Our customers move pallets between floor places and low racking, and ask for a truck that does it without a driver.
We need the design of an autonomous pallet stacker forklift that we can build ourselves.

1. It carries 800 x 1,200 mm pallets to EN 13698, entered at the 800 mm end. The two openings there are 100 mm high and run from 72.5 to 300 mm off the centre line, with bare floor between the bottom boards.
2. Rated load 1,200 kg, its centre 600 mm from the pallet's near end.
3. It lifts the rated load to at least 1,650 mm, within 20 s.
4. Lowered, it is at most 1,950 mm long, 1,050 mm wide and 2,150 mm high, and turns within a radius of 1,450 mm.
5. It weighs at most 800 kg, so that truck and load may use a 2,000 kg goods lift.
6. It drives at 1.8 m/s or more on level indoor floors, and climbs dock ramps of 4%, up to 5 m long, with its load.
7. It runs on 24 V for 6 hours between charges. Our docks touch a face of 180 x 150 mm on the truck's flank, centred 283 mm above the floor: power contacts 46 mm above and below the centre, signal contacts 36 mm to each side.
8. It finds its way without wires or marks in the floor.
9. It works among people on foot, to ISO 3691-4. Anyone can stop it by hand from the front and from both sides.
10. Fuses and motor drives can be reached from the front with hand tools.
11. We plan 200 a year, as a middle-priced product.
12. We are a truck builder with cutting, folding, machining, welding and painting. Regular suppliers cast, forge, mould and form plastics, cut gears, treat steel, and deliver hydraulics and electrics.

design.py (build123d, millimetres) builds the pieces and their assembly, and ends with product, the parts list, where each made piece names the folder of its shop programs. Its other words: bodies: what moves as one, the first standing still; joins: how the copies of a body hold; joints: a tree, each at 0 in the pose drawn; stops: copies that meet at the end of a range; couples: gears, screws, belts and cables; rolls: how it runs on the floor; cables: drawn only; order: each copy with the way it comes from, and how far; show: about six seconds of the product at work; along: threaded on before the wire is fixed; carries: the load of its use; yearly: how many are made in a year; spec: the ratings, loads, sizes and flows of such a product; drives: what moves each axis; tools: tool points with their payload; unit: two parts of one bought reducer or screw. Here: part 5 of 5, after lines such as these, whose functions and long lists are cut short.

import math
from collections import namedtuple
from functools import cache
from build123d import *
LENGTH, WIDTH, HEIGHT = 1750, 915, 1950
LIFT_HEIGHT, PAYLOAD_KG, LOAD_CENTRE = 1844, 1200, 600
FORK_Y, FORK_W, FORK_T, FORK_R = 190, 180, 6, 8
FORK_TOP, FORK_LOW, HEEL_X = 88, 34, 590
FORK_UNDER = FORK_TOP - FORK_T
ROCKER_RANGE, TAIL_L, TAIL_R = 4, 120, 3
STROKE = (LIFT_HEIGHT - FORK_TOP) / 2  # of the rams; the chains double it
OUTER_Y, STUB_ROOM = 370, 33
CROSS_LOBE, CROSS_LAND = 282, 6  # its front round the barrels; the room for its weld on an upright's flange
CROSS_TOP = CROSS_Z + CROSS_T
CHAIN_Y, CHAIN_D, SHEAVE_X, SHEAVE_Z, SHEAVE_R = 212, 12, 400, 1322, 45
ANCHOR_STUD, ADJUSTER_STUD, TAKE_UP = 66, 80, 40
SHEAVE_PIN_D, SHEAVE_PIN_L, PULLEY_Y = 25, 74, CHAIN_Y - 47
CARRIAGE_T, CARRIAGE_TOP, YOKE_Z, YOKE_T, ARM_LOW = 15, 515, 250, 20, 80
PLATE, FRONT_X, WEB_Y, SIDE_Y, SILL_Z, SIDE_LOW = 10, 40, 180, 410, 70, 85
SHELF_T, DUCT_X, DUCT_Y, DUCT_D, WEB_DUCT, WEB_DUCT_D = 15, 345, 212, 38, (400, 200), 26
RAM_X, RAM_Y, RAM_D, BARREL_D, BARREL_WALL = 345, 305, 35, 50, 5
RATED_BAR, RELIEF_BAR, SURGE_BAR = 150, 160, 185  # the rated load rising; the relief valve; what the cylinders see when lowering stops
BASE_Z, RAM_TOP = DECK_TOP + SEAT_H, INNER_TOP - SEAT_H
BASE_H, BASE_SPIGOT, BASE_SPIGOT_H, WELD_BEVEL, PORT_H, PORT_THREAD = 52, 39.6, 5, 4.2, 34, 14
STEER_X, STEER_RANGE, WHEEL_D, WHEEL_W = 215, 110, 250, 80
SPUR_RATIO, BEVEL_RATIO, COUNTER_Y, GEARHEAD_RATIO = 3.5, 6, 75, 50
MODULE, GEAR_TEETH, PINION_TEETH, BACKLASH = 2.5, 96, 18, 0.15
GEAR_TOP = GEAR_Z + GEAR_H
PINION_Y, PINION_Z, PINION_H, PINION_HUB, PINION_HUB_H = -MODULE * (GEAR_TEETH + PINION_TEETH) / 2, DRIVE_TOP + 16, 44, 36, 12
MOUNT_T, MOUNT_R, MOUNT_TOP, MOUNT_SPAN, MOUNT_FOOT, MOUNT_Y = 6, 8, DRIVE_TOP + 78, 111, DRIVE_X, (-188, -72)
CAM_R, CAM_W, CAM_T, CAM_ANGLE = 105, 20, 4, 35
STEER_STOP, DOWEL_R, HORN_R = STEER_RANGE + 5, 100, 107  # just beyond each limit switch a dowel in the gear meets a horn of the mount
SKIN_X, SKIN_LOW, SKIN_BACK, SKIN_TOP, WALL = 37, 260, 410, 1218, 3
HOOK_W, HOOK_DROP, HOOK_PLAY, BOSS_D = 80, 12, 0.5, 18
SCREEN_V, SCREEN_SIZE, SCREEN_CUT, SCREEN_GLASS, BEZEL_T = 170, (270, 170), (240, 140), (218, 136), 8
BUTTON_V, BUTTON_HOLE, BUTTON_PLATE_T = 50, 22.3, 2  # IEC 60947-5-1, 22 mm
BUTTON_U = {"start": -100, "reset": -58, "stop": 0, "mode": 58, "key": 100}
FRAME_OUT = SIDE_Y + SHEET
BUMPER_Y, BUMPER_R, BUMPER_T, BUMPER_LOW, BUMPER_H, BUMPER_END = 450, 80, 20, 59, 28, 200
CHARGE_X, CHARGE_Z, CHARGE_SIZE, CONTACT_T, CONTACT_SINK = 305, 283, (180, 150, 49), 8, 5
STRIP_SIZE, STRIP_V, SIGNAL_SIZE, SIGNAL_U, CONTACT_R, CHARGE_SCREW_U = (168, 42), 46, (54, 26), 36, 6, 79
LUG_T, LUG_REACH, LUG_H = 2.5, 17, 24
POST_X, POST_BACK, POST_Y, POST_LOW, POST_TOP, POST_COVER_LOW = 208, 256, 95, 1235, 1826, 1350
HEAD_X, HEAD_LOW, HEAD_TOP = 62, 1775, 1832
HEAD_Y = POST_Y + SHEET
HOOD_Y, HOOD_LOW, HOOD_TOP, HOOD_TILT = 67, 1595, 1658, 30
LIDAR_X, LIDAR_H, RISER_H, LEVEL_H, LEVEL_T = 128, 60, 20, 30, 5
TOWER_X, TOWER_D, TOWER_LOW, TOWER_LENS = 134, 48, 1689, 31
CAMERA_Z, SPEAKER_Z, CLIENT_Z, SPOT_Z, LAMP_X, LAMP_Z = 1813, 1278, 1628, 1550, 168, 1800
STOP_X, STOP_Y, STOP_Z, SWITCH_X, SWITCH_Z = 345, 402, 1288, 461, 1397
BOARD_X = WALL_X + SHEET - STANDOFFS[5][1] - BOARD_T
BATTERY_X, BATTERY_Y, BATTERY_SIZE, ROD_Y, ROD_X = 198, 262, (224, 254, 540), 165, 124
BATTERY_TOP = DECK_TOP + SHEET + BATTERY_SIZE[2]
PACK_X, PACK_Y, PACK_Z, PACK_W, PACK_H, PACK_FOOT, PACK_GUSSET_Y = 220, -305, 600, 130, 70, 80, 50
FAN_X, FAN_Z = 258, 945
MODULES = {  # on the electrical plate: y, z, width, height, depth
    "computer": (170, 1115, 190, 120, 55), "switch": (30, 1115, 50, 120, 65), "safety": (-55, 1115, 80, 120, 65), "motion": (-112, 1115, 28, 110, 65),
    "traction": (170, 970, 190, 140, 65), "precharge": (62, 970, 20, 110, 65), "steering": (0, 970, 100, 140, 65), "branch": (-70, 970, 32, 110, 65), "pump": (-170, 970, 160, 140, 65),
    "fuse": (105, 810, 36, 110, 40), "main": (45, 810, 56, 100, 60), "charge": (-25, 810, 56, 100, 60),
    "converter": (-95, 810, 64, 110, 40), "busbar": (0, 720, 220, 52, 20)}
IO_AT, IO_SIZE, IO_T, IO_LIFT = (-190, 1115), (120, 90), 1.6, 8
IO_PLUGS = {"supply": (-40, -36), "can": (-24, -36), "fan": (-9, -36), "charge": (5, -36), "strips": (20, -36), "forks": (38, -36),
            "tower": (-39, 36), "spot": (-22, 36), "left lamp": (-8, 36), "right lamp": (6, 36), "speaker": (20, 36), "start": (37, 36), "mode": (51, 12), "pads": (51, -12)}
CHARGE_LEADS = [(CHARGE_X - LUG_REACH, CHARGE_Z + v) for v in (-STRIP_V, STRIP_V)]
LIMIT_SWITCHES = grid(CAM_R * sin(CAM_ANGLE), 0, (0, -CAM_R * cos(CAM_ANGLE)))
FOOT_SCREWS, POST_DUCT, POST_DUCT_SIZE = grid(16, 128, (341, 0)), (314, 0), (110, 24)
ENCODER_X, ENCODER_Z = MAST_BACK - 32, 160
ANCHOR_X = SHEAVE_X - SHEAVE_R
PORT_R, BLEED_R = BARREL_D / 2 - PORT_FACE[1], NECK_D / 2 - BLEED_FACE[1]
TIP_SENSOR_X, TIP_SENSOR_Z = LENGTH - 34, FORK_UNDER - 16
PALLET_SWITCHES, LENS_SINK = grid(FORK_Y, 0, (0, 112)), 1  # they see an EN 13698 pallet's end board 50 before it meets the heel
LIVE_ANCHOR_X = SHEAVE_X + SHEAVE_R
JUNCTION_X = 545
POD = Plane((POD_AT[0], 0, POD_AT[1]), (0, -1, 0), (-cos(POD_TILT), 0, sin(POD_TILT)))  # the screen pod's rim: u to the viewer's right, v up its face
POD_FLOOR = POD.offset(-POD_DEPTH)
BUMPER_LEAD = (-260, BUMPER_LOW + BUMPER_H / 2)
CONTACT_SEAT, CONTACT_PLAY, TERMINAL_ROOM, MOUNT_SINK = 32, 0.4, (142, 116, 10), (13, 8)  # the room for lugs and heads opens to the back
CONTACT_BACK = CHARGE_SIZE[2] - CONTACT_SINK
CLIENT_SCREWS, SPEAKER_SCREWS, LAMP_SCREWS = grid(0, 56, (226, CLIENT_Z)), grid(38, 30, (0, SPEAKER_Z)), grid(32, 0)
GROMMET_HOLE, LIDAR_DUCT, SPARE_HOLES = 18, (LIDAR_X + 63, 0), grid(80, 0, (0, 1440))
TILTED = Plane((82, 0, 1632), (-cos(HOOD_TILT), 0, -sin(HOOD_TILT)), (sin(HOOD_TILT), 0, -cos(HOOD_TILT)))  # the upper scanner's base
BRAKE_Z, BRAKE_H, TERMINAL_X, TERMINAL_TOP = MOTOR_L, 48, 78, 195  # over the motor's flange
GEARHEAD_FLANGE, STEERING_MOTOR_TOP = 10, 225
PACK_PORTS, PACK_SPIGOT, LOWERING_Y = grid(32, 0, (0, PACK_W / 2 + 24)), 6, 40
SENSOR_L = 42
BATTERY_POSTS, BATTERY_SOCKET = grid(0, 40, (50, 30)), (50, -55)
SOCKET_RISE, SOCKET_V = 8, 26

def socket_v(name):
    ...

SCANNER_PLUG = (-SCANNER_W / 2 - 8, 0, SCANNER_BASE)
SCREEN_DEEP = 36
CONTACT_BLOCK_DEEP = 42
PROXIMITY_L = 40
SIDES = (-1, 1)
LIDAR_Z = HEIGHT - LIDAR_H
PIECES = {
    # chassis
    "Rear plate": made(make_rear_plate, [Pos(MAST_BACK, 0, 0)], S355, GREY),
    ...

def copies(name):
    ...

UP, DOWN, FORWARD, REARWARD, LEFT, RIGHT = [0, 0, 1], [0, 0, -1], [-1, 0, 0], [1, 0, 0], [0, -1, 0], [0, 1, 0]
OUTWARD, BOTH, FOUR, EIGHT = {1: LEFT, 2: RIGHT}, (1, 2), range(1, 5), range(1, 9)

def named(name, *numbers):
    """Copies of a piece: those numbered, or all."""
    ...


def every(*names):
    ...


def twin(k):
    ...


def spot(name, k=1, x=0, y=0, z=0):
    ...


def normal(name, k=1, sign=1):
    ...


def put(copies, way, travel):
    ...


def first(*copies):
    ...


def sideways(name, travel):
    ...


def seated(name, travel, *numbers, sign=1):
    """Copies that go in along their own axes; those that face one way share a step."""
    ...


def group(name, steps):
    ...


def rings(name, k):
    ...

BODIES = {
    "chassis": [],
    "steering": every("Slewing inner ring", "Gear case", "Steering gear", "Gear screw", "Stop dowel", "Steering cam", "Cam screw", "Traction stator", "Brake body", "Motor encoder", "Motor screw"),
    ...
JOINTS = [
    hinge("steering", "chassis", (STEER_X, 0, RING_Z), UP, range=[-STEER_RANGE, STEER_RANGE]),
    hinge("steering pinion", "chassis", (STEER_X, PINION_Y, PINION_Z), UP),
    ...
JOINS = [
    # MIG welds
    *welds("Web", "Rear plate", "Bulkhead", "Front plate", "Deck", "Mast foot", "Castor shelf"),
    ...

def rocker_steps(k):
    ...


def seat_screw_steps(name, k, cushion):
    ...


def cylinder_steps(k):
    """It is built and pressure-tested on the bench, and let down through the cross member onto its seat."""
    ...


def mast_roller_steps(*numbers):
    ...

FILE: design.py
def sheave_steps(k):
    """The pin gets its inner circlip and shim on the bench, and the +y one the cable's pulley."""
    way, shim = normal("Sheave", k), 4 * k
    pulley = seated("Cable pulley", 10) + seated("Pulley screw", 40) if k == 2 else []
    return (group(f"sheave {k}", first(f"Sheave-{k}") + [step for j in twin(k) for step in put(rings("Sheave bearing", j), way, 40)] + seated("Sheave circlip", 10, k)
                  + seated("Sheave spacer", 10, twin(k)[0], sign=-1) + seated("Sheave spacer", 10, twin(k)[1]))
            + group(f"sheave pin {k}", first(f"Sheave pin-{k}") + seated("Pin circlip", 8, twin(k)[1]) + seated("Sheave shim", 75, shim, sign=-1) + pulley)
            + put([f"@sheave {k}"], DOWN, 100) + put(named("Sheave shim", shim - 2, shim - 1), DOWN, 70) + put([f"@sheave pin {k}"], way, 78)
            + seated("Sheave shim", 8, shim - 3, sign=-1) + seated("Pin circlip", 8, twin(k)[0], sign=-1))


def adjuster_steps(k):
    """The anchor is screwed up or down to take up its chain, then locked to the yoke between its two nuts."""
    return group(f"adjuster {k}", first(f"Adjusting anchor-{k}") + seated("Anchor lock nut", 55, k + 2, sign=-1)) + put([f"@adjuster {k}"], UP, 45) + seated("Anchor nut", 25, k + 2)


def bracket_steps(k):
    corner = seated("Corner nut", 6, (k + 1) // 2) if k % 2 else []
    return group(f"shell bracket {k}", first(f"Shell bracket-{k}") + seated("Bracket nut", 6, *twin(k)) + corner) + put([f"@shell bracket {k}"], REARWARD, 40)


def unit(*names, k=1):
    return [f"{name}-{k}" for name in names]


def guard_steps(name, k):
    return (group(name.lower(), first(f"{name}-1") + seated("Skirt spacer", 10, *range(7 - 3 * k, 10 - 3 * k), sign=-1) + seated("Panel spacer", 10, k, sign=-1))
            + put([f"@{name.lower()}"], FORWARD, 240))


def side_stop_steps(k):
    return (group(f"side stop {k}", first(f"Stop bracket-{k}") + put(unit("Stop collar", "Stop head", k=k + 1), OUTWARD[k], 20) + seated("Contact block", 20, k + 5, sign=-1))
            + put([f"@side stop {k}"], OUTWARD[k], 20))


POD_OUT = [round(v, 4) + 0.0 for v in POD.z_dir]
MODULE_NAMES = ("Navigation computer", "Ethernet switch", "Safety controller", "Motion monitor", "Traction drive", "Steering drive", "Pump controller",
                "Main fuse", "Branch fuses", "Main contactor", "Precharge relay", "Charge contactor", "Converter", "Minus bar")

ORDER = [
    # the chassis is welded in a jig, then painted
    *first("Rear plate-1"), *put(named("Web"), FORWARD, 30), *put(named("Bulkhead"), UP, 240), *put(named("Front plate"), FORWARD, 30),
    *sideways("Mast foot", 240), *sideways("Castor shelf", 240), *sideways("Side plate", 30), *put(named("Jack lug"), DOWN, 30), *put(named("Deck"), UP, 70),
    *put(named("Leg bar"), REARWARD, 30), *put(named("Leg strip", 1, 2), DOWN, 30), *put(named("Leg strip", 3, 4), UP, 160), *put(named("Leg toe"), REARWARD, 30),
    *put(every("Left upright", "Right upright"), UP, 280), *put(named("Cross member"), FORWARD, 30),
    # running gear
    *rocker_steps(1), *rocker_steps(2), *put(named("Castor shim"), DOWN, 140),
    *[step for k in BOTH for step in put(unit("Castor plate", "Castor fork", "Castor wheel", k=k), DOWN, 140)], *seated("Castor screw", 24),
    *put(named("Height encoder"), FORWARD, 40), *seated("Encoder screw", 20),
    *seated("Deck grommet", 26), *seated("Web grommet", 16),
    *group("back wall", [*first("Back wall-1"), *seated("Wall nut", 6), *seated("Plate standoff", 15, sign=-1)]), *seated("Wall spacer", 10), *put(["@back wall"], FORWARD, 60), *seated("Wall screw", 14),
    # drive and steering
    *group("drive plate", [*first("Drive plate-1"), *put(unit("Slewing outer ring", "Slewing inner ring"), UP, 20), *seated("Ring screw", 50)]),
    *seated("Drive shim", 10), *put(["@drive plate"], UP, 20), *seated("Drive screw", 480),
    *group("gearbox", [*first(*unit("Gear case", "Input pinion", "Countershaft", "Output shaft")), *put(unit("Wheel rim", "Wheel tyre"), LEFT, 50), *seated("Wheel screw", 35)]),
    *group("steering gear", [*first("Steering gear-1"), *seated("Stop dowel", 25)]),
    *put(["@gearbox"], DOWN, 380), {"put": ["@steering gear"], "path": [[0, 0, 30], [-320, 0, 0]]}, *seated("Gear screw", 80), *put(named("Steering cam"), UP, 25), *seated("Cam screw", 16),
    *put(unit("Traction stator", "Traction rotor", "Brake body", "Brake disc", "Motor encoder"), UP, 50), *seated("Motor screw", 35),
    *group("steering drive", [
        *first("Steering mount-1"), *put(unit("Steering motor", "Steering shaft"), UP, 50), *seated("Gearhead screw", 20), *put(named("Pinion key"), REARWARD, 10), *put(named("Steering pinion"), DOWN, 70),
        *seated("Pinion washer", 10), *seated("Pinion screw", 20), *seated("Proximity switch", 20), *seated("Switch nut", 35, 1, 2)]),
    *put(["@steering drive"], LEFT, 60), *seated("Mount screw", 480),
    # cylinders, inner mast and carriage
    *cylinder_steps(1), *cylinder_steps(2), *seated("Chain anchor", 60), *seated("Anchor nut", 30, 1, 2), *seated("Anchor lock nut", 15, 1, 2), *seated("Cable gland", 10),
    *group("carriage", [
        *first("Carriage plate-1"), *put(named("Chain yoke"), FORWARD, 30), *sideways("Carriage arm", 30), *put(named("Fork rib"), DOWN, 240), *put(named("Fork"), REARWARD, 1100),
        *put(named("Fork nose"), DOWN, 60), *put(named("Heel cheek"), DOWN, 130), *seated("Roller stub", 20, 5, 6, 7, 8), *mast_roller_steps(5, 6, 7, 8), *adjuster_steps(1), *adjuster_steps(2),
        *put(named("Tip sensor"), DOWN, 60), *seated("Tip screw", 20), *seated("Pallet switch", 50, sign=-1), *seated("Switch nut", 35, 3, 4),
        *put(named("Junction box"), UP, 30), *seated("Junction screw", 16), *seated("Wire eye", 14)]),
    # the cheeks are welded to the crown and reamed in line while the bores' axis is free; the uprights come after
    *group("crown", [*first("Crown-1"), *put(named("Sheave cheek"), DOWN, 30)]),
    *group("inner mast", [
        *first("@crown"), *put(named("Inner upright"), DOWN, 30), *seated("Roller stub", 20, 1, 2, 3, 4), *put(named("Mast tie"), FORWARD, 30),
        *mast_roller_steps(1, 2, 3, 4), *sheave_steps(1), *sheave_steps(2), *put(["@carriage"], DOWN, 450)]),
    *put(["@inner mast"], UP, 1360), *seat_screw_steps("Ram screw", 1, 3), *seat_screw_steps("Ram screw", 2, 4),
    *group("mast switch", [*first("Mast switch-1"), *seated("Switch nut", 12, 6, sign=-1), *put(named("Switch bracket"), LEFT, 60), *seated("Switch nut", 40, 5)]),
    *put(["@mast switch"], LEFT, 30), *side_stop_steps(1), *side_stop_steps(2), *seated("Bracket screw", 16),
    # electrics
    *group("electrical plate", [*first("Electrical plate-1"), *put(every(*MODULE_NAMES), FORWARD, 20), *seated("Module screw", 12), *seated("Board spacer", 10), *seated("IO board", 10), *seated("Board screw", 20)]),
    *put(["@electrical plate"], FORWARD, 60), *seated("Plate screw", 20),
    # power pack and battery
    *group("pack bracket", [*first("Pack bracket-1"), *put(named("Pack gusset"), FORWARD, 90)]),
    *group("power pack", [*first("Pack manifold-1"), *put(named("Pack motor"), UP, 10), *seated("Flange screw", 24), *put(named("Pack tank"), DOWN, 70), *seated("Tank screw", 60),
                          *seated("Pressure sensor", 16), *put(["@pack bracket"], FORWARD, 20), *seated("Pack screw", 24)]),
    *put(["@power pack"], FORWARD, 300), *seated("Pack foot screw", 24),
    *put(named("Battery tray"), UP, 20), *seated("Tray screw", 16), *seated("Battery rod", 20), {"put": ["Battery-1"], "path": [[0, 0, 30], [0, 300, 0]]},
    {"put": ["Battery clamp-1"], "path": [[0, 0, 23], [-270, 0, 0]]}, *seated("Rod nut", 17),
    # post
    *group("head", [
        *first("Head-1"), *seated("Riser nut", 6), *seated("Lamp nut", 6), *seated("Grommet", 10, 1), *put(named("Camera"), FORWARD, 20), *seated("Camera screw", 14), *put(unit("Tower body", "Tower lamp"), DOWN, 70), *seated("Tower screw", 14),
        *[step for k in BOTH for step in put(unit("Lamp body", "Lamp lens", k=k), OUTWARD[k], 20)], *seated("Lamp screw", 12, 1, 2, 3, 4),
        *seated("Riser spacer", 10), *group("riser", [*first("Lidar riser-1"), *seated("Level nut", 6)]), *put(["@riser"], UP, 10), *seated("Riser screw", 35), *seated("Level spacer", 10),
        *group("lidar", [*first("Lidar plate-1"), *put(unit("Lidar body", "Lidar dome"), UP, 10), *seated("Lidar screw", 14)]), *put(["@lidar"], UP, 10), *seated("Level screw", 45)]),
    *group("post", [
        *first("Post-1"), *seated("Head nut", 6), *seated("Post nut", 6), *sideways("Post gusset", 20), *sideways("Post wing", 20), *put(named("Post foot"), DOWN, 40), *put(named("Hood"), FORWARD, 20),
        *seated("Grommet", 10, 2), *put(named("Speaker"), FORWARD, 30), *seated("Speaker screw", 14), *put(named("Wireless client"), LEFT, 20), *seated("Client screw", 30),
        *put(unit("Lamp body", "Lamp lens", k=3), FORWARD, 20), *seated("Lamp screw", 12, 5, 6),
        *group("upper scanner", [*first(*unit("Scanner base", "Scanner optics", k=3)), *seated("Hood spacer", 10)]), *put(["@upper scanner"], FORWARD, 90), *seated("Hood screw", 12),
        *put(["@head"], FORWARD, 80), *seated("Head screw", 12), *group("post cover", [*first("Post cover-1"), *seated("Cover nut", 6)]), *put(["@post cover"], REARWARD, 25), *seated("Cover screw", 12)]),
    *put(["@post"], UP, 30), *seated("Foot screw", 30),
    # bumper
    *group("bumper", [*first("Bumper carrier-1"), *put(named("Scanner shelf"), DOWN, 20), *seated("Bumper spacer", 10, sign=-1),
                      *[step for k in BOTH for step in put(unit("Scanner base", "Scanner optics", k=k), UP, 50)], *seated("Scanner screw", 16)]),
    *put(["@bumper"], FORWARD, 210), *seated("Bumper screw", 35), *put(named("Bumper edge"), FORWARD, 200),
    # covers
    *group("fan frame", [*first("Side frame-1"), *seated("Frame standoff", 12, 1, 2, sign=-1), *seated("Fan nut", 6), *put(named("Fan"), RIGHT, 10), *seated("Fan screw", 35)]),
    *group("plain frame", [*first("Side frame-2"), *seated("Frame standoff", 12, 3, 4, sign=-1)]),
    *put(["@fan frame"], LEFT, 50), *put(["@plain frame"], RIGHT, 50), *seated("Frame foot screw", 16), *seated("Frame screw", 12),
    *group("shell", [*first("Shell-1"), *[step for k in FOUR for step in bracket_steps(k)], *seated("Door boss", 10), *seated("Corner spacer", 10)]),
    *put(["@shell"], FORWARD, 420), *seated("Shell washer", 10), *seated("Shell screw", 16), *seated("Shell side screw", 12), *guard_steps("Left guard", 1), *guard_steps("Right guard", 2),
    *put(named("Skirt"), FORWARD, 80), *seated("Skirt washer", 10), *seated("Skirt screw", 24), *seated("Corner screw", 20),
    *group("charging plate", [*first("Charging block-1"), *put(every("Charging strip", "Signal pad"), LEFT, 10), *seated("Contact washer", 36), *seated("Contact screw", 55),
                              *seated("Charging lug", 50), *seated("Lug washer", 50), *seated("Lug screw", 55)]),
    *put(["@charging plate"], LEFT, 20), *seated("Block washer", 15), *seated("Block screw", 60),
    # what comes off for service goes on last
    *put(named("Charging side panel"), LEFT, 60), *put(named("Side panel"), RIGHT, 50), *seated("Panel foot screw", 24), *seated("Panel screw", 16), *seated("Latch bezel", 10), *seated("Latch screw", 16),
    *group("front panel", [
        *first("Front panel-1"), *seated("Door hook", 20), *put(unit("Screen case", "Screen glass"), POD_OUT, 70), *seated("Screen screw", 12), *put(named("Button plate"), POD_OUT, 30),
        *put(unit("Stop collar", "Stop head") + every("Start button", "Reset button", "Mode button", "Key switch"), POD_OUT, 40), *seated("Contact block", 17, 1, 2, 3, 4, 5, sign=-1)]),
    {"put": ["@front panel"], "path": [[0, 0, HOOK_DROP + 1], [-200, 0, 0]]}, *seated("Door screw", 14),
]


# ---------------------------------------------------------------- chains, hoses and cables

RED, BLACK_LEAD, ORANGE, SIGNAL, NETWORK = "red rubber", "black rubber", "orange rubber", "dark grey rubber", "green rubber"
TRUNK_Z, POST_BEND_Z = 1176, 1326  # over the top row of units, and over the loudspeaker


def cable(d, finish, *corners):
    """Runs straight between corners (x, y, z, body, radius), and rounds each; on the chassis and at three diameters, if not given."""
    corners = [(*c, *("chassis", 3.1 * d)[len(c) - 3:]) for c in corners]
    points = [Vector(c[:3]) for c in corners]
    ways = [(b - a).normalized() for a, b in zip(points, points[1:])]
    through = [(corners[0][3], points[0], ways[0])]
    for (*_, body, radius), point, before, after in zip(corners[1:], points[1:], ways, ways[1:]):
        reach = radius * math.tan(math.radians(before.get_angle(after)) / 2)
        through += [(body, point - before * reach, before), (body, point + after * reach, after)]
    through.append((corners[-1][3], points[-1], ways[-1]))
    kept = [p for p, q in zip(through, through[1:]) if (p[1] - q[1]).length > 0.5] + through[-1:]
    return {"d": d, "finish": finish, "through": [[body, [round(v, 2) for v in point], [round(v, 4) for v in way]] for body, point, way in kept]}


def on(body, *corners):
    return [(*c, body) for c in corners]


def socket(name, y=0, z=0, upper=False):
    """A place on a unit's row of sockets."""
    at_y, at_z, _, _, depth = MODULES[name]
    return (BOARD_X - depth - SOCKET_RISE, at_y + y, at_z + (-1 if upper else 1) * socket_v(name) + z)


def plug(name, y=0):
    u, v = IO_PLUGS[name]
    return (BOARD_X - IO_LIFT - IO_T, IO_AT[0] - u + y, IO_AT[1] + v)


def into(end, x):
    """The last two corners of a cable that reaches the electrical plate from a depth x."""
    return [(x, *end[1:]), end]


def jumper(d, finish, start, end, x):
    return cable(d, finish, *into(start, x)[::-1], *into(end, x))


def down_post(lane, x, end, depth):
    """From inside the post, out between its gussets and down through the cross member."""
    return [(x, lane, POST_BEND_Z), (POST_DUCT[0], lane, POST_BEND_Z), *under_post(lane, end, depth)]


def under_post(lane, end, depth):
    return [(POST_DUCT[0], lane, TRUNK_Z), (depth, lane, TRUNK_Z - 4), *into(end, depth)]


def up_duct(x, y, z, end, depth):
    """From a side bay up through the deck and along the back wall."""
    return [(x, y, z), (x, y, 530), (335, y / 2.4, 630), (depth, y / 2.4, 730), *into(end, depth)]


def from_pod(u, v, deep, end, depth):
    return [tuple(POD_FLOOR.from_local_coords((u, v, -deep - k))) for k in (0, 24)] + into(end, depth)


def from_button(name, end, depth, aside=0):
    return cable(4, SIGNAL, *from_pod(BUTTON_U[name] + aside, BUTTON_V, WALL + CONTACT_BLOCK_DEEP, end, depth))


def over_sheave(y):
    return [(x, y, SHEAVE_Z + SHEAVE_R, "inner mast", SHEAVE_R) for x in (ANCHOR_X, LIVE_ANCHOR_X)]


def fork_leads(s):
    """From the junction box through the yoke: to the heel's switch, and under the fork's top to its tip."""
    way, top, under_top, tip_z = s * (FORK_Y - 25), YOKE_Z + YOKE_T + 20, FORK_UNDER - 2.2, TIP_SENSOR_Z + 2
    channel_y, switch_z, switch_x = s * (FORK_Y - 72), PALLET_SWITCHES[0][1], HEEL_X - LENS_SINK - PROXIMITY_L
    return [cable(4, SIGNAL, *on("carriage", (553, s * 44, top), (553, way, top), (553, way, under_top), (900, way, under_top), (1000, channel_y, under_top), (1560, channel_y, under_top),
                                 (1660, s * FORK_Y, tip_z), (TIP_SENSOR_X - 16, s * FORK_Y, tip_z))),
            cable(4, SIGNAL, *on("carriage", (540, s * 44, top), (540, way - s * 2, top), (540, way - s * 2, YOKE_Z - 20), (switch_x - 14, s * FORK_Y, switch_z + 50),
                                 (switch_x - 14, s * FORK_Y, switch_z), (switch_x, s * FORK_Y, switch_z)))]


def side_stop_lead(s):
    y = s * (OUTER_Y - CROSS_LAND + 3.5)
    return cable(4, SIGNAL, (STOP_X, y, STOP_Z - 13), (STOP_X, y, 1140), (280, s * 280, 1120), *into(socket("safety", 27 + 4 * s, 6), 268))


def traction_lead(y):
    """Leaves the terminal box upward and hangs in a loop over the steering axis."""
    x, z = STEER_X + TERMINAL_X, GEAR_TOP + TERMINAL_TOP
    return cable(9, ORANGE, *on("steering", (x, y, z), (x, y, z + 130), (STEER_X, y, z + 130)), (130, y + 20, z + 290), *into(socket("traction", y - 30), 200))


POSTS = [(BATTERY_X + x, BATTERY_Y + y, BATTERY_TOP + 16) for x, y in [*BATTERY_POSTS, BATTERY_SOCKET]]
HOSE_Y, HOSE_Z, VALVE_Y = PACK_Y + PACK_PORTS[0][1], BASE_Z + PORT_H, RAM_Y - PORT_R - 30
PUMP_TOP, CONTACT_Y, LUG_Y = PACK_Z + PACK_H / 2 + 226, -FRAME_OUT - CONTACT_SEAT + 6, LUG_H - FRAME_OUT - CONTACT_BACK
(LEAD_X, MINUS_Z), (_, PLUS_Z) = CHARGE_LEADS
SENSOR_Y = PACK_Y + PACK_W / 2 + SENSOR_L
STEERING_PLUG = (STEER_X + 46, MOUNT_TOP + STEERING_MOTOR_TOP - 35)
ENCODER_TOP, LIMIT_TOP = GEAR_TOP + BRAKE_Z + BRAKE_H + 36, GEAR_TOP + CAM_T + 2 + PROXIMITY_L
UPPER_PLUG = TILTED.from_local_coords(SCANNER_PLUG)

# Rail        Source                                     Feeds
# 24 V 250 A  battery, isolator, main fuse, contactor    traction drive (90 A, 280 A peak) and pump controller (150 A) on 35 mm2; the precharge relay fills them before the contactor closes
# 24 V 30 A   main contactor, branch fuse 30 A           steering drive (25 A) on 4 mm2
# 24 V 100 A  charging strips, charge contactor and fuse the battery, on 25 mm2; a flat battery is charged at its own inlet
# 24 V 10 A   main fuse, branch fuse 15 A, converter     computer, Ethernet switch, safety controller, I/O board (3 A fuse) and the three drives' logic; the key switches the converter off
# Load or sensor                                         Driver or input
# traction motor, its brake and encoder                  traction drive: three leads of 16 mm2, a brake cable and an encoder cable, in a loop
# steering motor, its encoder, two limit switches        steering drive
# pump motor, lowering valve, pressure sensor            pump controller: it weighs each pallet as it leaves the floor, and sets down one over 110% of the rating
# second outputs of both encoders, height encoder        motion monitor: it allows 0.3 m/s forks first or with the forks over 300, slows the curves, and switches the scanners' fields
# three stop buttons, key switch                         safety controller: it drops the main contactor and takes the drives' torque off, so the brake closes and the valve shuts
# bumper edge, three scanners, overspeed                 safety controller: the drives brake and steer to a stand, then lose their torque; the contactor stays shut
# reset button, mast switch                              safety controller: a dead switch or cut lead reads as mast up
# charge contactor and its mirror contact                safety controller and I/O board in series: it closes only on the dock's pulse code at the pads and the charger's voltage at the strips
# lidar, camera, screen, wireless client                 Ethernet switch, with 24 V on each port
# tower, three lamps, loudspeaker, fan                   I/O board's outputs
# start and mode buttons, signal pads, strips' voltage   I/O board's inputs; the pads carry no supply
# Each cable is tied to the nearest plate every 200 mm, and ends in a lug or keyed plug; the front panel's leads have plugs behind it, and 300 mm to spare; ties, plugs and most lugs are left out
CABLES = [
    *[cable(CHAIN_D, "blackened steel", (ANCHOR_X, s * CHAIN_Y, CROSS_TOP + 22), *over_sheave(s * CHAIN_Y), (LIVE_ANCHOR_X, s * CHAIN_Y, YOKE_Z + YOKE_T + TAKE_UP + 22, "carriage")) for s in SIDES],
    cable(1, "steel", (ENCODER_X, 0, ENCODER_Z + 44), (ENCODER_X, 0, YOKE_Z - 8, "carriage")),
    cable(12, BLACK_LEAD, (PACK_X - 32, HOSE_Y, PACK_Z - 40), (PACK_X - 32, HOSE_Y, HOSE_Z), (RAM_X, HOSE_Y, HOSE_Z), (RAM_X, -VALVE_Y, HOSE_Z)),
    cable(12, BLACK_LEAD, (PACK_X + 32, HOSE_Y, PACK_Z - 40), (PACK_X + 32, HOSE_Y, 450), (330, HOSE_Y, 450), (RAM_X, 160, 450), (RAM_X, 160, HOSE_Z), (RAM_X, VALVE_Y, HOSE_Z)),
    # battery and charging
    cable(11, RED, POSTS[0], (*POSTS[0][:2], 960), (170, 118, 960), *into(socket("fuse", 6), 170)),
    cable(11, BLACK_LEAD, POSTS[1], (*POSTS[1][:2], 930), (150, 230, 930), (150, 98, 930), *into(socket("busbar", 98), 150)),
    cable(5, SIGNAL, POSTS[2], *into(socket("computer", POSTS[2][1] - MODULES["computer"][0]), POSTS[2][0])),
    jumper(11, RED, socket("fuse", 0, 0, True), socket("main", 12), 252),
    jumper(11, RED, socket("main", 17, 0, True), socket("traction", -82), 248), jumper(11, BLACK_LEAD, socket("busbar", 80), socket("traction", -66), 232),
    jumper(11, RED, socket("main", -17, 0, True), socket("pump", 66), 236), jumper(11, BLACK_LEAD, socket("busbar", -90), socket("pump", 50), 250),
    jumper(5, RED, socket("main", 0, 0, True), socket("branch", 6), 268), jumper(5, RED, socket("branch", 6, 0, True), socket("steering", 40, -6), 268),
    cable(5, BLACK_LEAD, *into(socket("busbar", 12), 316)[::-1], (268, 12, 770), *into(socket("steering", 30, -6), 268)),  # rises over the swing of the traction leads
    jumper(10, RED, socket("charge", 0, 0, True), socket("main", -6), 256),
    cable(10, RED, (LEAD_X, LUG_Y, PLUS_Z), (LEAD_X, -385, PLUS_Z), (CHARGE_X - 3, -385, 490), (CHARGE_X - 3, -195, 490), (CHARGE_X + 10, -195, 660), (262, -100, 750), *into(socket("charge"), 262)),
    cable(10, BLACK_LEAD, (LEAD_X, LUG_Y, MINUS_Z), (LEAD_X, -320, MINUS_Z), (DUCT_X + 10, -DUCT_Y - 3, MINUS_Z), (DUCT_X + 10, -DUCT_Y - 3, 640), (290, -150, 700), *into(socket("busbar", -72), 290)),
    cable(4, SIGNAL, (CHARGE_X + SIGNAL_U - 14, CONTACT_Y - 3, CHARGE_Z - 5), (LEAD_X + 10, CONTACT_Y + 4, MINUS_Z + 8),
          (LEAD_X + 10, -330, MINUS_Z + 8), (DUCT_X - 8, -DUCT_Y, MINUS_Z + 8), *up_duct(DUCT_X - 8, -DUCT_Y, 420, plug("pads"), 262)),
    jumper(4, SIGNAL, socket("charge", -16), plug("strips", -2), 276),
    jumper(4, BLACK_LEAD, socket("busbar", -102), plug("strips", 2), 282),  # the return for the strips' voltage, since the converter is isolated
    jumper(4, RED, socket("branch", -6, 8, True), socket("precharge", 0, -6), 208), jumper(4, RED, socket("precharge", 0, 0, True), socket("main", 8, 8, True), 272),
    # the control supply and the links between the units
    jumper(4, RED, socket("main", -19), socket("branch", -6), 272), jumper(4, RED, socket("branch", -6, 0, True), socket("converter", 14), 260),
    jumper(4, BLACK_LEAD, socket("busbar", -50), socket("converter", -14), 280),
    *[jumper(5, RED, socket("converter", 18 - 12 * k, 0, True), end, 226 + 7 * k) for k, end in enumerate([socket("computer", -80), socket("switch", 15, -6), socket("safety", -31, -6), plug("supply")])],
    *[jumper(4, RED, socket("converter", 18 - 12 * k, 8, True), end, 202 - 6 * k) for k, end in enumerate([socket("traction", 24), socket("steering", -40, -6), socket("pump", 34, -6)])],
    jumper(5, NETWORK, socket("switch", 15, 6), socket("computer", -65), 268), jumper(5, NETWORK, socket("switch", -15, -6), socket("safety", 31, -6), 262),
    jumper(5, SIGNAL, socket("computer", 70), socket("traction", 80), 268), jumper(5, SIGNAL, socket("traction", 66), socket("steering", 40, 6), 220),
    jumper(5, SIGNAL, socket("steering", -40, 6), socket("pump", 34, 6), 268), jumper(5, SIGNAL, socket("pump", 22, 6), plug("can"), 268),
    *[jumper(4, "yellow rubber", socket("safety", 22 - 9 * k, -6), end, 256 - 5 * k) for k, end in enumerate([socket("traction", 10), socket("steering", 10, 6), socket("main", 19, 8), socket("pump", 10, 6)])],
    *[jumper(4, "yellow rubber", socket("safety", y), end, x) for y, end, x in ((31, socket("precharge", 0, 6), 230), (22, socket("charge", 16, 0, True), 224), (-31, socket("motion", 0, 0, True), 270))],
    jumper(4, SIGNAL, plug("charge"), socket("charge", -16, 0, True), 274), jumper(5, SIGNAL, socket("motion", -5, -6), socket("pump", -4, -6), 270),
    # motors, brake, valve and their sensors
    *[traction_lead(y) for y in (-14, 0, 14)],
    cable(6, NETWORK, *on("steering", (STEER_X + 20, -8, ENCODER_TOP), (STEER_X + 20, -26, ENCODER_TOP + 50), (STEER_X - 20, -26, ENCODER_TOP + 50)), (120, -10, 870), *into(socket("traction", -8), 210)),
    cable(6, NETWORK, *on("steering", (STEER_X + 8, -20, ENCODER_TOP), (STEER_X + 8, -38, ENCODER_TOP + 50), (STEER_X - 22, -38, ENCODER_TOP + 50)), (120, -40, 870), *into(socket("motion", 5, 6), 214)),
    cable(6, NETWORK, (STEERING_PLUG[0], PINION_Y, STEERING_PLUG[1] + 10), (282, PINION_Y, STEERING_PLUG[1] + 10), (276, PINION_Y, 700), (222, -120, 850), *into(socket("motion", -5, 6), 222)),
    cable(5, SIGNAL, *on("steering", (STEER_X + 45, 26, ENCODER_TOP - 36), (STEER_X + 45, 26, ENCODER_TOP + 36), (STEER_X, 26, ENCODER_TOP + 36)), (140, 50, 860), *into(socket("traction", -56), 190)),
    *[cable(d, finish, (STEERING_PLUG[0], PINION_Y + y, STEERING_PLUG[1]), (288, PINION_Y + y, STEERING_PLUG[1]), (288, PINION_Y + y, 670), (242, -70 + y, 850), *into(socket("steering", y - 20, -6), 242))
      for d, finish, y in ((8, ORANGE, -10), (6, NETWORK, 10))],
    *[cable(4, SIGNAL, (STEER_X + x, y, LIMIT_TOP), (STEER_X + x, y, LIMIT_TOP + 16), (STEER_X + 1.3 * x, 1.3 * y, LIMIT_TOP + 60), (STEER_X + 1.3 * x, 1.3 * y, 720), *into(socket("steering", x / 10 - 16, 6), 230)) for x, y in LIMIT_SWITCHES],
    cable(11, RED, (PACK_X, PACK_Y + 25, PUMP_TOP), (PACK_X, PACK_Y + 25, socket("pump")[2]), *into(socket("pump", -36), PACK_X)),
    cable(11, BLACK_LEAD, (PACK_X, PACK_Y - 25, PUMP_TOP), (PACK_X, PACK_Y - 25, 960), *into(socket("pump", -62), PACK_X + 20)),
    cable(5, SIGNAL, (PACK_X + 85, PACK_Y + LOWERING_Y, PACK_Z + 26), (PACK_X + 85, PACK_Y + LOWERING_Y, 850), (266, -190, 880), *into(socket("pump", -20, -6), 266)),

    cable(4, SIGNAL, (PACK_X, SENSOR_Y, PACK_Z), (PACK_X, SENSOR_Y + 14, PACK_Z), (PACK_X, SENSOR_Y + 14, 860), *into(socket("pump", -12, 6), PACK_X)),
    cable(5, SIGNAL, (450, -31, 175), (450, -80, 175), (WEB_DUCT[0], -140, WEB_DUCT[1]), (WEB_DUCT[0], 10 - DUCT_Y, WEB_DUCT[1]), *up_duct(DUCT_X + 8, 10 - DUCT_Y, WEB_DUCT[1], socket("motion", 5, -6), 256)),
    cable(4, SIGNAL, (FAN_X + 50, 25 - SIDE_Y, FAN_Z + 42), (FAN_X + 50, -355, FAN_Z + 42), (240, -280, 1050), *into(plug("fan"), 240)),
    # stop circuit and controls
    *[cable(6, SIGNAL, spot("Scanner base", k, *SCANNER_PLUG), spot("Scanner base", k, SCANNER_PLUG[0], 0, 220), *up_duct(DUCT_X + 7 * s + 3, s * (DUCT_Y - 9 + 4 * s), 270, socket("safety", 5 * s - 8, 6), 262 + 4 * s))
      for k, s in zip(BOTH, SIDES)],
    cable(4, SIGNAL, (BUMPER_T, *BUMPER_LEAD), (60, *BUMPER_LEAD), (60, BUMPER_LEAD[0], 284), *up_duct(DUCT_X - 8, 8 - DUCT_Y, 284, socket("safety", -22, 6), 250)),
    side_stop_lead(-1), side_stop_lead(1),
    from_button("stop", socket("safety", 14, 6), 244), from_button("reset", socket("safety", -14, -6), 238), from_button("key", socket("safety", -31, 6), 244, -5),
    from_button("key", socket("converter"), 228, 5), from_button("start", plug("start"), 232), from_button("mode", plug("mode"), 250),
    cable(6, NETWORK, *from_pod(-20, SCREEN_V - 40, SCREEN_DEEP, socket("switch", 5, -6), 250)),
    cable(4, SIGNAL, (SWITCH_X, 9 - OUTER_Y - PROXIMITY_L, SWITCH_Z), (SWITCH_X, -OUTER_Y - 47, SWITCH_Z), (SWITCH_X, -OUTER_Y - 16, 1206), (430, -OUTER_Y - 3.5, 1200), (386, -OUTER_Y - 3.5, 1196),
          (356, -OUTER_Y, 1170), (300, -OUTER_Y + 10, 1100), *into(socket("safety", -22, -6), 264)),
    # up the post
    cable(6, NETWORK, (LIDAR_X + 44, 0, LIDAR_Z + 13), (*LIDAR_DUCT, LIDAR_Z + 13), (*LIDAR_DUCT, LAMP_Z), (POST_X + 38, 0, LAMP_Z), *down_post(0, POST_X + 38, socket("switch", -15, 6), 266)),
    cable(5, NETWORK, (HEAD_X, 0, 1801), (HEAD_X + 18, 0, 1801), (110, 36, 1801), (POST_X + 24, 36, 1801), *down_post(36, POST_X + 24, socket("switch", 5, 6), 266)),
    cable(5, SIGNAL, (TOWER_X + 22, -10, LAMP_Z), (POST_X + 16, -10, LAMP_Z), *down_post(-10, POST_X + 16, plug("tower"), 270)),
    *[cable(4, SIGNAL, (LAMP_X, s * HEAD_Y, LAMP_Z), (LAMP_X, s * 45, LAMP_Z), (POST_X + 32, s * 45, LAMP_Z), *down_post(s * 45, POST_X + 32, plug(name), 280 + 4 * s)) for s, name in zip(SIDES, ("left lamp", "right lamp"))],
    cable(4, SIGNAL, (POST_X, 0, SPOT_Z), (POST_X + 18, 0, SPOT_Z), (POST_X + 18, 10, 1500), *down_post(10, POST_X + 18, plug("spot"), 290)),
    cable(6, SIGNAL, tuple(UPPER_PLUG), (UPPER_PLUG.X + (UPPER_PLUG.Z - HOOD_LOW) * math.tan(math.radians(HOOD_TILT)), 0, HOOD_LOW), (POST_X + 28, 0, HOOD_LOW), (POST_X + 28, -20, 1520),
          *down_post(-20, POST_X + 28, socket("safety", 5, 6), 266)),
    cable(6, NETWORK, (CLIENT_SCREWS[0][0], -POST_Y, CLIENT_Z), (CLIENT_SCREWS[0][0], -34, CLIENT_Z), *down_post(-34, CLIENT_SCREWS[0][0], socket("switch", -5, 6), 260)),
    cable(4, SIGNAL, (POST_X + 24, 20, SPEAKER_Z), (POST_DUCT[0], 20, SPEAKER_Z), *under_post(20, plug("speaker"), 272)),
    # to the forks, over the pulley beside the chain
    cable(6, BLACK_LEAD, *into(plug("forks"), 254)[::-1], (254, PULLEY_Y, 1150), (280, PULLEY_Y, TRUNK_Z), (ANCHOR_X, PULLEY_Y, TRUNK_Z), *over_sheave(PULLEY_Y),
          *on("carriage", (LIVE_ANCHOR_X, PULLEY_Y, 290), (JUNCTION_X - 70, 20, 290), (JUNCTION_X - 20, 20, 290))),
    *fork_leads(-1), *fork_leads(1),
]

if __name__ == "__main__":
    assembly = Compound(children=[
        *copies("Rear plate"),  # Rear plate
        *copies("Web"),  # Web
        *copies("Bulkhead"),  # Bulkhead
        *copies("Front plate"),  # Front plate
        *copies("Mast foot"),  # Mast foot
        *copies("Castor shelf"),  # Castor shelf
        *copies("Side plate"),  # Side plate
        *copies("Jack lug"),  # Jack lug
        *copies("Deck"),  # Deck
        *copies("Leg bar"),  # Leg bar
        *copies("Leg strip"),  # Leg strip
        *copies("Leg toe"),  # Leg toe
        *copies("Left upright"),  # Left upright
        *copies("Right upright"),  # Right upright
        *copies("Cross member"),  # Cross member
        *copies("Rocker"),  # Rocker
        *copies("Rocker bush"),  # Rocker bush
        *copies("Rocker pin"),  # Rocker pin
        *copies("Roller axle"),  # Roller axle
        *copies("Axle spring pin"),  # Axle spring pin
        *copies("Rocker spring pin"),  # Rocker spring pin
        *copies("Roller shim"),  # Roller shim
        *copies("Roller sleeve"),  # Roller sleeve
        *copies("Roller core"),  # Roller core
        *copies("Roller tyre"),  # Roller tyre
        *copies("Roller bearing inner ring"),  # Roller bearing inner ring
        *copies("Roller bearing outer ring"),  # Roller bearing outer ring
        *copies("Castor shim"),  # Castor shim
        *copies("Castor plate"),  # Castor plate
        *copies("Castor fork"),  # Castor fork
        *copies("Castor wheel"),  # Castor wheel
        *copies("Castor screw"),  # Castor screw
        *copies("Drive plate"),  # Drive plate
        *copies("Drive shim"),  # Drive shim
        *copies("Drive screw"),  # Drive screw
        *copies("Slewing outer ring"),  # Slewing outer ring
        *copies("Slewing inner ring"),  # Slewing inner ring
        *copies("Ring screw"),  # Ring screw
        *copies("Gear case"),  # Gear case
        *copies("Input pinion"),  # Input pinion
        *copies("Countershaft"),  # Countershaft
        *copies("Output shaft"),  # Output shaft
        *copies("Wheel rim"),  # Wheel rim
        *copies("Wheel tyre"),  # Wheel tyre
        *copies("Wheel screw"),  # Wheel screw
        *copies("Steering gear"),  # Steering gear
        *copies("Gear screw"),  # Gear screw
        *copies("Stop dowel"),  # Stop dowel
        *copies("Steering cam"),  # Steering cam
        *copies("Cam screw"),  # Cam screw
        *copies("Traction stator"),  # Traction stator
        *copies("Traction rotor"),  # Traction rotor
        *copies("Brake body"),  # Brake body
        *copies("Brake disc"),  # Brake disc
        *copies("Motor encoder"),  # Motor encoder
        *copies("Motor screw"),  # Motor screw
        *copies("Steering mount"),  # Steering mount
        *copies("Steering motor"),  # Steering motor
        *copies("Steering shaft"),  # Steering shaft
        *copies("Gearhead screw"),  # Gearhead screw
        *copies("Pinion key"),  # Pinion key
        *copies("Steering pinion"),  # Steering pinion
        *copies("Pinion washer"),  # Pinion washer
        *copies("Pinion screw"),  # Pinion screw
        *copies("Mount screw"),  # Mount screw
        *copies("Proximity switch"),  # Proximity switch
        *copies("Mast switch"),  # Mast switch
        *copies("Switch nut"),  # Switch nut
        *copies("Cylinder base"),  # Cylinder base
        *copies("Barrel"),  # Barrel
        *copies("Cylinder neck"),  # Cylinder neck
        *copies("Ram"),  # Ram
        *copies("Ram collar"),  # Ram collar
        *copies("Collar screw"),  # Collar screw
        *copies("Gland"),  # Gland
        *copies("Gland O-ring"),  # Gland O-ring
        *copies("Back-up ring"),  # Back-up ring
        *copies("Guide ring"),  # Guide ring
        *copies("Rod seal"),  # Rod seal
        *copies("Wiper"),  # Wiper
        *copies("Seat ring"),  # Seat ring
        *copies("Seat washer"),  # Seat washer
        *copies("Seat cushion"),  # Seat cushion
        *copies("Base screw"),  # Base screw
        *copies("Hose valve"),  # Hose valve
        *copies("Bleed plug"),  # Bleed plug
        *copies("Ram screw"),  # Ram screw
        *copies("Inner upright"),  # Inner upright
        *copies("Mast tie"),  # Mast tie
        *copies("Crown"),  # Crown
        *copies("Sheave cheek"),  # Sheave cheek
        *copies("Roller stub"),  # Roller stub
        *copies("Thrust shim"),  # Thrust shim
        *copies("Thrust carrier"),  # Thrust carrier
        *copies("Thrust roller"),  # Thrust roller
        *copies("Mast roller inner ring"),  # Mast roller inner ring
        *copies("Mast roller outer ring"),  # Mast roller outer ring
        *copies("Stub circlip"),  # Stub circlip
        *copies("Sheave"),  # Sheave
        *copies("Sheave bearing inner ring"),  # Sheave bearing inner ring
        *copies("Sheave bearing outer ring"),  # Sheave bearing outer ring
        *copies("Sheave circlip"),  # Sheave circlip
        *copies("Sheave spacer"),  # Sheave spacer
        *copies("Sheave shim"),  # Sheave shim
        *copies("Sheave pin"),  # Sheave pin
        *copies("Pin circlip"),  # Pin circlip
        *copies("Cable pulley"),  # Cable pulley
        *copies("Pulley screw"),  # Pulley screw
        *copies("Chain anchor"),  # Chain anchor
        *copies("Adjusting anchor"),  # Adjusting anchor
        *copies("Anchor nut"),  # Anchor nut
        *copies("Anchor lock nut"),  # Anchor lock nut
        *copies("Cable gland"),  # Cable gland
        *copies("Carriage plate"),  # Carriage plate
        *copies("Carriage arm"),  # Carriage arm
        *copies("Fork rib"),  # Fork rib
        *copies("Chain yoke"),  # Chain yoke
        *copies("Fork"),  # Fork
        *copies("Fork nose"),  # Fork nose
        *copies("Heel cheek"),  # Heel cheek
        *copies("Tip sensor"),  # Tip sensor
        *copies("Tip screw"),  # Tip screw
        *copies("Pallet switch"),  # Pallet switch
        *copies("Junction box"),  # Junction box
        *copies("Junction screw"),  # Junction screw
        *copies("Height encoder"),  # Height encoder
        *copies("Encoder screw"),  # Encoder screw
        *copies("Wire eye"),  # Wire eye
        *copies("Deck grommet"),  # Deck grommet
        *copies("Web grommet"),  # Web grommet
        *copies("Back wall"),  # Back wall
        *copies("Wall nut"),  # Wall nut
        *copies("Plate standoff"),  # Plate standoff
        *copies("Wall spacer"),  # Wall spacer
        *copies("Wall screw"),  # Wall screw
        *copies("Electrical plate"),  # Electrical plate
        *copies("Plate screw"),  # Plate screw
        *copies("Navigation computer"),  # Navigation computer
        *copies("Ethernet switch"),  # Ethernet switch
        *copies("Safety controller"),  # Safety controller
        *copies("Motion monitor"),  # Motion monitor
        *copies("Traction drive"),  # Traction drive
        *copies("Steering drive"),  # Steering drive
        *copies("Pump controller"),  # Pump controller
        *copies("Main fuse"),  # Main fuse
        *copies("Branch fuses"),  # Branch fuses
        *copies("Main contactor"),  # Main contactor
        *copies("Precharge relay"),  # Precharge relay
        *copies("Charge contactor"),  # Charge contactor
        *copies("Converter"),  # Converter
        *copies("Minus bar"),  # Minus bar
        *copies("Module screw"),  # Module screw
        *copies("IO board"),  # IO board
        *copies("Board spacer"),  # Board spacer
        *copies("Board screw"),  # Board screw
        *copies("Battery tray"),  # Battery tray
        *copies("Tray screw"),  # Tray screw
        *copies("Battery"),  # Battery
        *copies("Battery rod"),  # Battery rod
        *copies("Battery clamp"),  # Battery clamp
        *copies("Rod nut"),  # Rod nut
        *copies("Pack bracket"),  # Pack bracket
        *copies("Pack gusset"),  # Pack gusset
        *copies("Pack foot screw"),  # Pack foot screw
        *copies("Pack manifold"),  # Pack manifold
        *copies("Pack motor"),  # Pack motor
        *copies("Pack tank"),  # Pack tank
        *copies("Flange screw"),  # Flange screw
        *copies("Tank screw"),  # Tank screw
        *copies("Pressure sensor"),  # Pressure sensor
        *copies("Pack screw"),  # Pack screw
        *copies("Post"),  # Post
        *copies("Head nut"),  # Head nut
        *copies("Post nut"),  # Post nut
        *copies("Post gusset"),  # Post gusset
        *copies("Post wing"),  # Post wing
        *copies("Post foot"),  # Post foot
        *copies("Hood"),  # Hood
        *copies("Foot screw"),  # Foot screw
        *copies("Speaker"),  # Speaker
        *copies("Speaker screw"),  # Speaker screw
        *copies("Wireless client"),  # Wireless client
        *copies("Client screw"),  # Client screw
        *copies("Scanner base"),  # Scanner base
        *copies("Scanner optics"),  # Scanner optics
        *copies("Hood spacer"),  # Hood spacer
        *copies("Hood screw"),  # Hood screw
        *copies("Head"),  # Head
        *copies("Riser nut"),  # Riser nut
        *copies("Lamp nut"),  # Lamp nut
        *copies("Camera"),  # Camera
        *copies("Camera screw"),  # Camera screw
        *copies("Tower body"),  # Tower body
        *copies("Tower lamp"),  # Tower lamp
        *copies("Tower screw"),  # Tower screw
        *copies("Lamp body"),  # Lamp body
        *copies("Lamp lens"),  # Lamp lens
        *copies("Lamp screw"),  # Lamp screw
        *copies("Riser spacer"),  # Riser spacer
        *copies("Lidar riser"),  # Lidar riser
        *copies("Level nut"),  # Level nut
        *copies("Riser screw"),  # Riser screw
        *copies("Level spacer"),  # Level spacer
        *copies("Lidar plate"),  # Lidar plate
        *copies("Lidar body"),  # Lidar body
        *copies("Lidar dome"),  # Lidar dome
        *copies("Lidar screw"),  # Lidar screw
        *copies("Level screw"),  # Level screw
        *copies("Grommet"),  # Grommet
        *copies("Head screw"),  # Head screw
        *copies("Post cover"),  # Post cover
        *copies("Cover nut"),  # Cover nut
        *copies("Cover screw"),  # Cover screw
        *copies("Stop bracket"),  # Stop bracket
        *copies("Switch bracket"),  # Switch bracket
        *copies("Bracket screw"),  # Bracket screw
        *copies("Stop collar"),  # Stop collar
        *copies("Stop head"),  # Stop head
        *copies("Start button"),  # Start button
        *copies("Reset button"),  # Reset button
        *copies("Mode button"),  # Mode button
        *copies("Key switch"),  # Key switch
        *copies("Contact block"),  # Contact block
        *copies("Button plate"),  # Button plate
        *copies("Screen case"),  # Screen case
        *copies("Screen glass"),  # Screen glass
        *copies("Screen screw"),  # Screen screw
        *copies("Bumper carrier"),  # Bumper carrier
        *copies("Scanner shelf"),  # Scanner shelf
        *copies("Scanner screw"),  # Scanner screw
        *copies("Bumper spacer"),  # Bumper spacer
        *copies("Bumper screw"),  # Bumper screw
        *copies("Bumper edge"),  # Bumper edge
        *copies("Side frame"),  # Side frame
        *copies("Frame standoff"),  # Frame standoff
        *copies("Fan nut"),  # Fan nut
        *copies("Fan"),  # Fan
        *copies("Fan screw"),  # Fan screw
        *copies("Frame foot screw"),  # Frame foot screw
        *copies("Frame screw"),  # Frame screw
        *copies("Shell"),  # Shell
        *copies("Shell bracket"),  # Shell bracket
        *copies("Bracket nut"),  # Bracket nut
        *copies("Corner nut"),  # Corner nut
        *copies("Front panel"),  # Front panel
        *copies("Door hook"),  # Door hook
        *copies("Door boss"),  # Door boss
        *copies("Door screw"),  # Door screw
        *copies("Shell washer"),  # Shell washer
        *copies("Shell screw"),  # Shell screw
        *copies("Shell side screw"),  # Shell side screw
        *copies("Left guard"),  # Left guard
        *copies("Right guard"),  # Right guard
        *copies("Skirt spacer"),  # Skirt spacer
        *copies("Corner spacer"),  # Corner spacer
        *copies("Skirt"),  # Skirt
        *copies("Skirt washer"),  # Skirt washer
        *copies("Skirt screw"),  # Skirt screw
        *copies("Corner screw"),  # Corner screw
        *copies("Panel spacer"),  # Panel spacer
        *copies("Charging side panel"),  # Charging side panel
        *copies("Side panel"),  # Side panel
        *copies("Panel foot screw"),  # Panel foot screw
        *copies("Panel screw"),  # Panel screw
        *copies("Latch bezel"),  # Latch bezel
        *copies("Latch screw"),  # Latch screw
        *copies("Charging block"),  # Charging block
        *copies("Charging strip"),  # Charging strip
        *copies("Signal pad"),  # Signal pad
        *copies("Contact washer"),  # Contact washer
        *copies("Contact screw"),  # Contact screw
        *copies("Charging lug"),  # Charging lug
        *copies("Lug washer"),  # Lug washer
        *copies("Lug screw"),  # Lug screw
        *copies("Block washer"),  # Block washer
        *copies("Block screw"),  # Block screw
    ])

product = {
    "name": "Autonomous pallet stacker, 1200 kg",
    "yearly": 200,
    "pieces": {name: piece.entry for name, piece in PIECES.items()},
    "bodies": BODIES,
    "joins": JOINS,
    "joints": JOINTS,
    "stops": [{"joint": "lift", "at": 0, "between": ["Inner upright-1", "Mast foot-1"]}, {"joint": "lift", "at": STROKE, "between": ["Ram collar-1", "Gland-1"]},
              *[{"joint": "steering", "at": s * STEER_STOP, "between": ["Stop dowel-1", "Steering mount-1"]} for s in SIDES],
              *[{"joint": f"rocker {k}", "at": s * ROCKER_RANGE, "between": [f"Rocker-{2 * k}", f"Leg strip-{k + 1 + s}"]} for k in BOTH for s in SIDES]],
    "couples": [
        {"follows": "steering pinion", "drive": "steering", "ratio": -GEAR_TEETH / PINION_TEETH, "between": ["Steering pinion-1", "Steering gear-1"]},
        {"follows": "countershaft", "drive": "drive wheel", "ratio": BEVEL_RATIO, "between": ["Countershaft-1", "Output shaft-1"], "unit": True},
        {"follows": "traction rotor", "drive": "countershaft", "ratio": -SPUR_RATIO, "between": ["Input pinion-1", "Countershaft-1"], "unit": True},
        {"follows": "forks", "drive": "lift", "ratio": 1, "cable": True}],
    "drives": [
        {"joint": "drive wheel", "by": ["Traction stator-1", "Traction rotor-1"], "rated": 110, "peak": 330, "speed": 917, "brake": True},
        {"joint": "steering", "by": ["Steering motor-1", "Steering shaft-1"], "rated": 290, "peak": 720, "speed": 67},
        {"joint": "lift", "by": ["Barrel-1", "Ram-1"], "rated": 28860, "peak": 30790, "speed": 58, "brake": True}],  # both rams at 150 bar and at the relief's 160; the brake is the power pack's check valve
    "tools": [{"on": "Fork-1", "at": [HEEL_X + LOAD_CENTRE, 0, FORK_TOP], "payload_kg": PAYLOAD_KG}],  # the pallet lies on both forks
    "carries": [{"on": named("Fork"), "newtons": round(PAYLOAD_KG * 9.81)}],
    "rolls": {"along": REARWARD, "driven_by": "drive wheel",
              "wheels": [["drive wheel", "Wheel tyre-1"], *[[f"load roller {k}", f"Roller tyre-{k}"] for k in FOUR], *[[f"castor wheel {k}", f"Castor wheel-{k}"] for k in BOTH]]},
    "cables": CABLES,
    "order": ORDER,
    "show": [{"move": {"drive wheel": 360}, "seconds": 1.2}, {"move": {"lift": STROKE}, "seconds": 2}, {"move": {"lift": 60}, "seconds": 1.4},
             {"move": {"steering": 90}, "seconds": 0.7}, {"move": {"steering": 0}, "seconds": 0.6}, {"move": {"drive wheel": 0}, "seconds": 1.2}],
    "spec": {"size": [LENGTH, WIDTH, HEIGHT], "grams": 680000, "volts": 24, "run_hours": 6,
             "loads": [{"in": barrel, "bar": SURGE_BAR} for barrel in named("Barrel")],
             "flows": [{"of": "oil", "bar": SURGE_BAR, "in": spot("Hose valve", k, z=28), "out": spot("Barrel", k, x=RAM_D / 2 + 1.2, z=600), "bore": 2} for k in BOTH]},
}
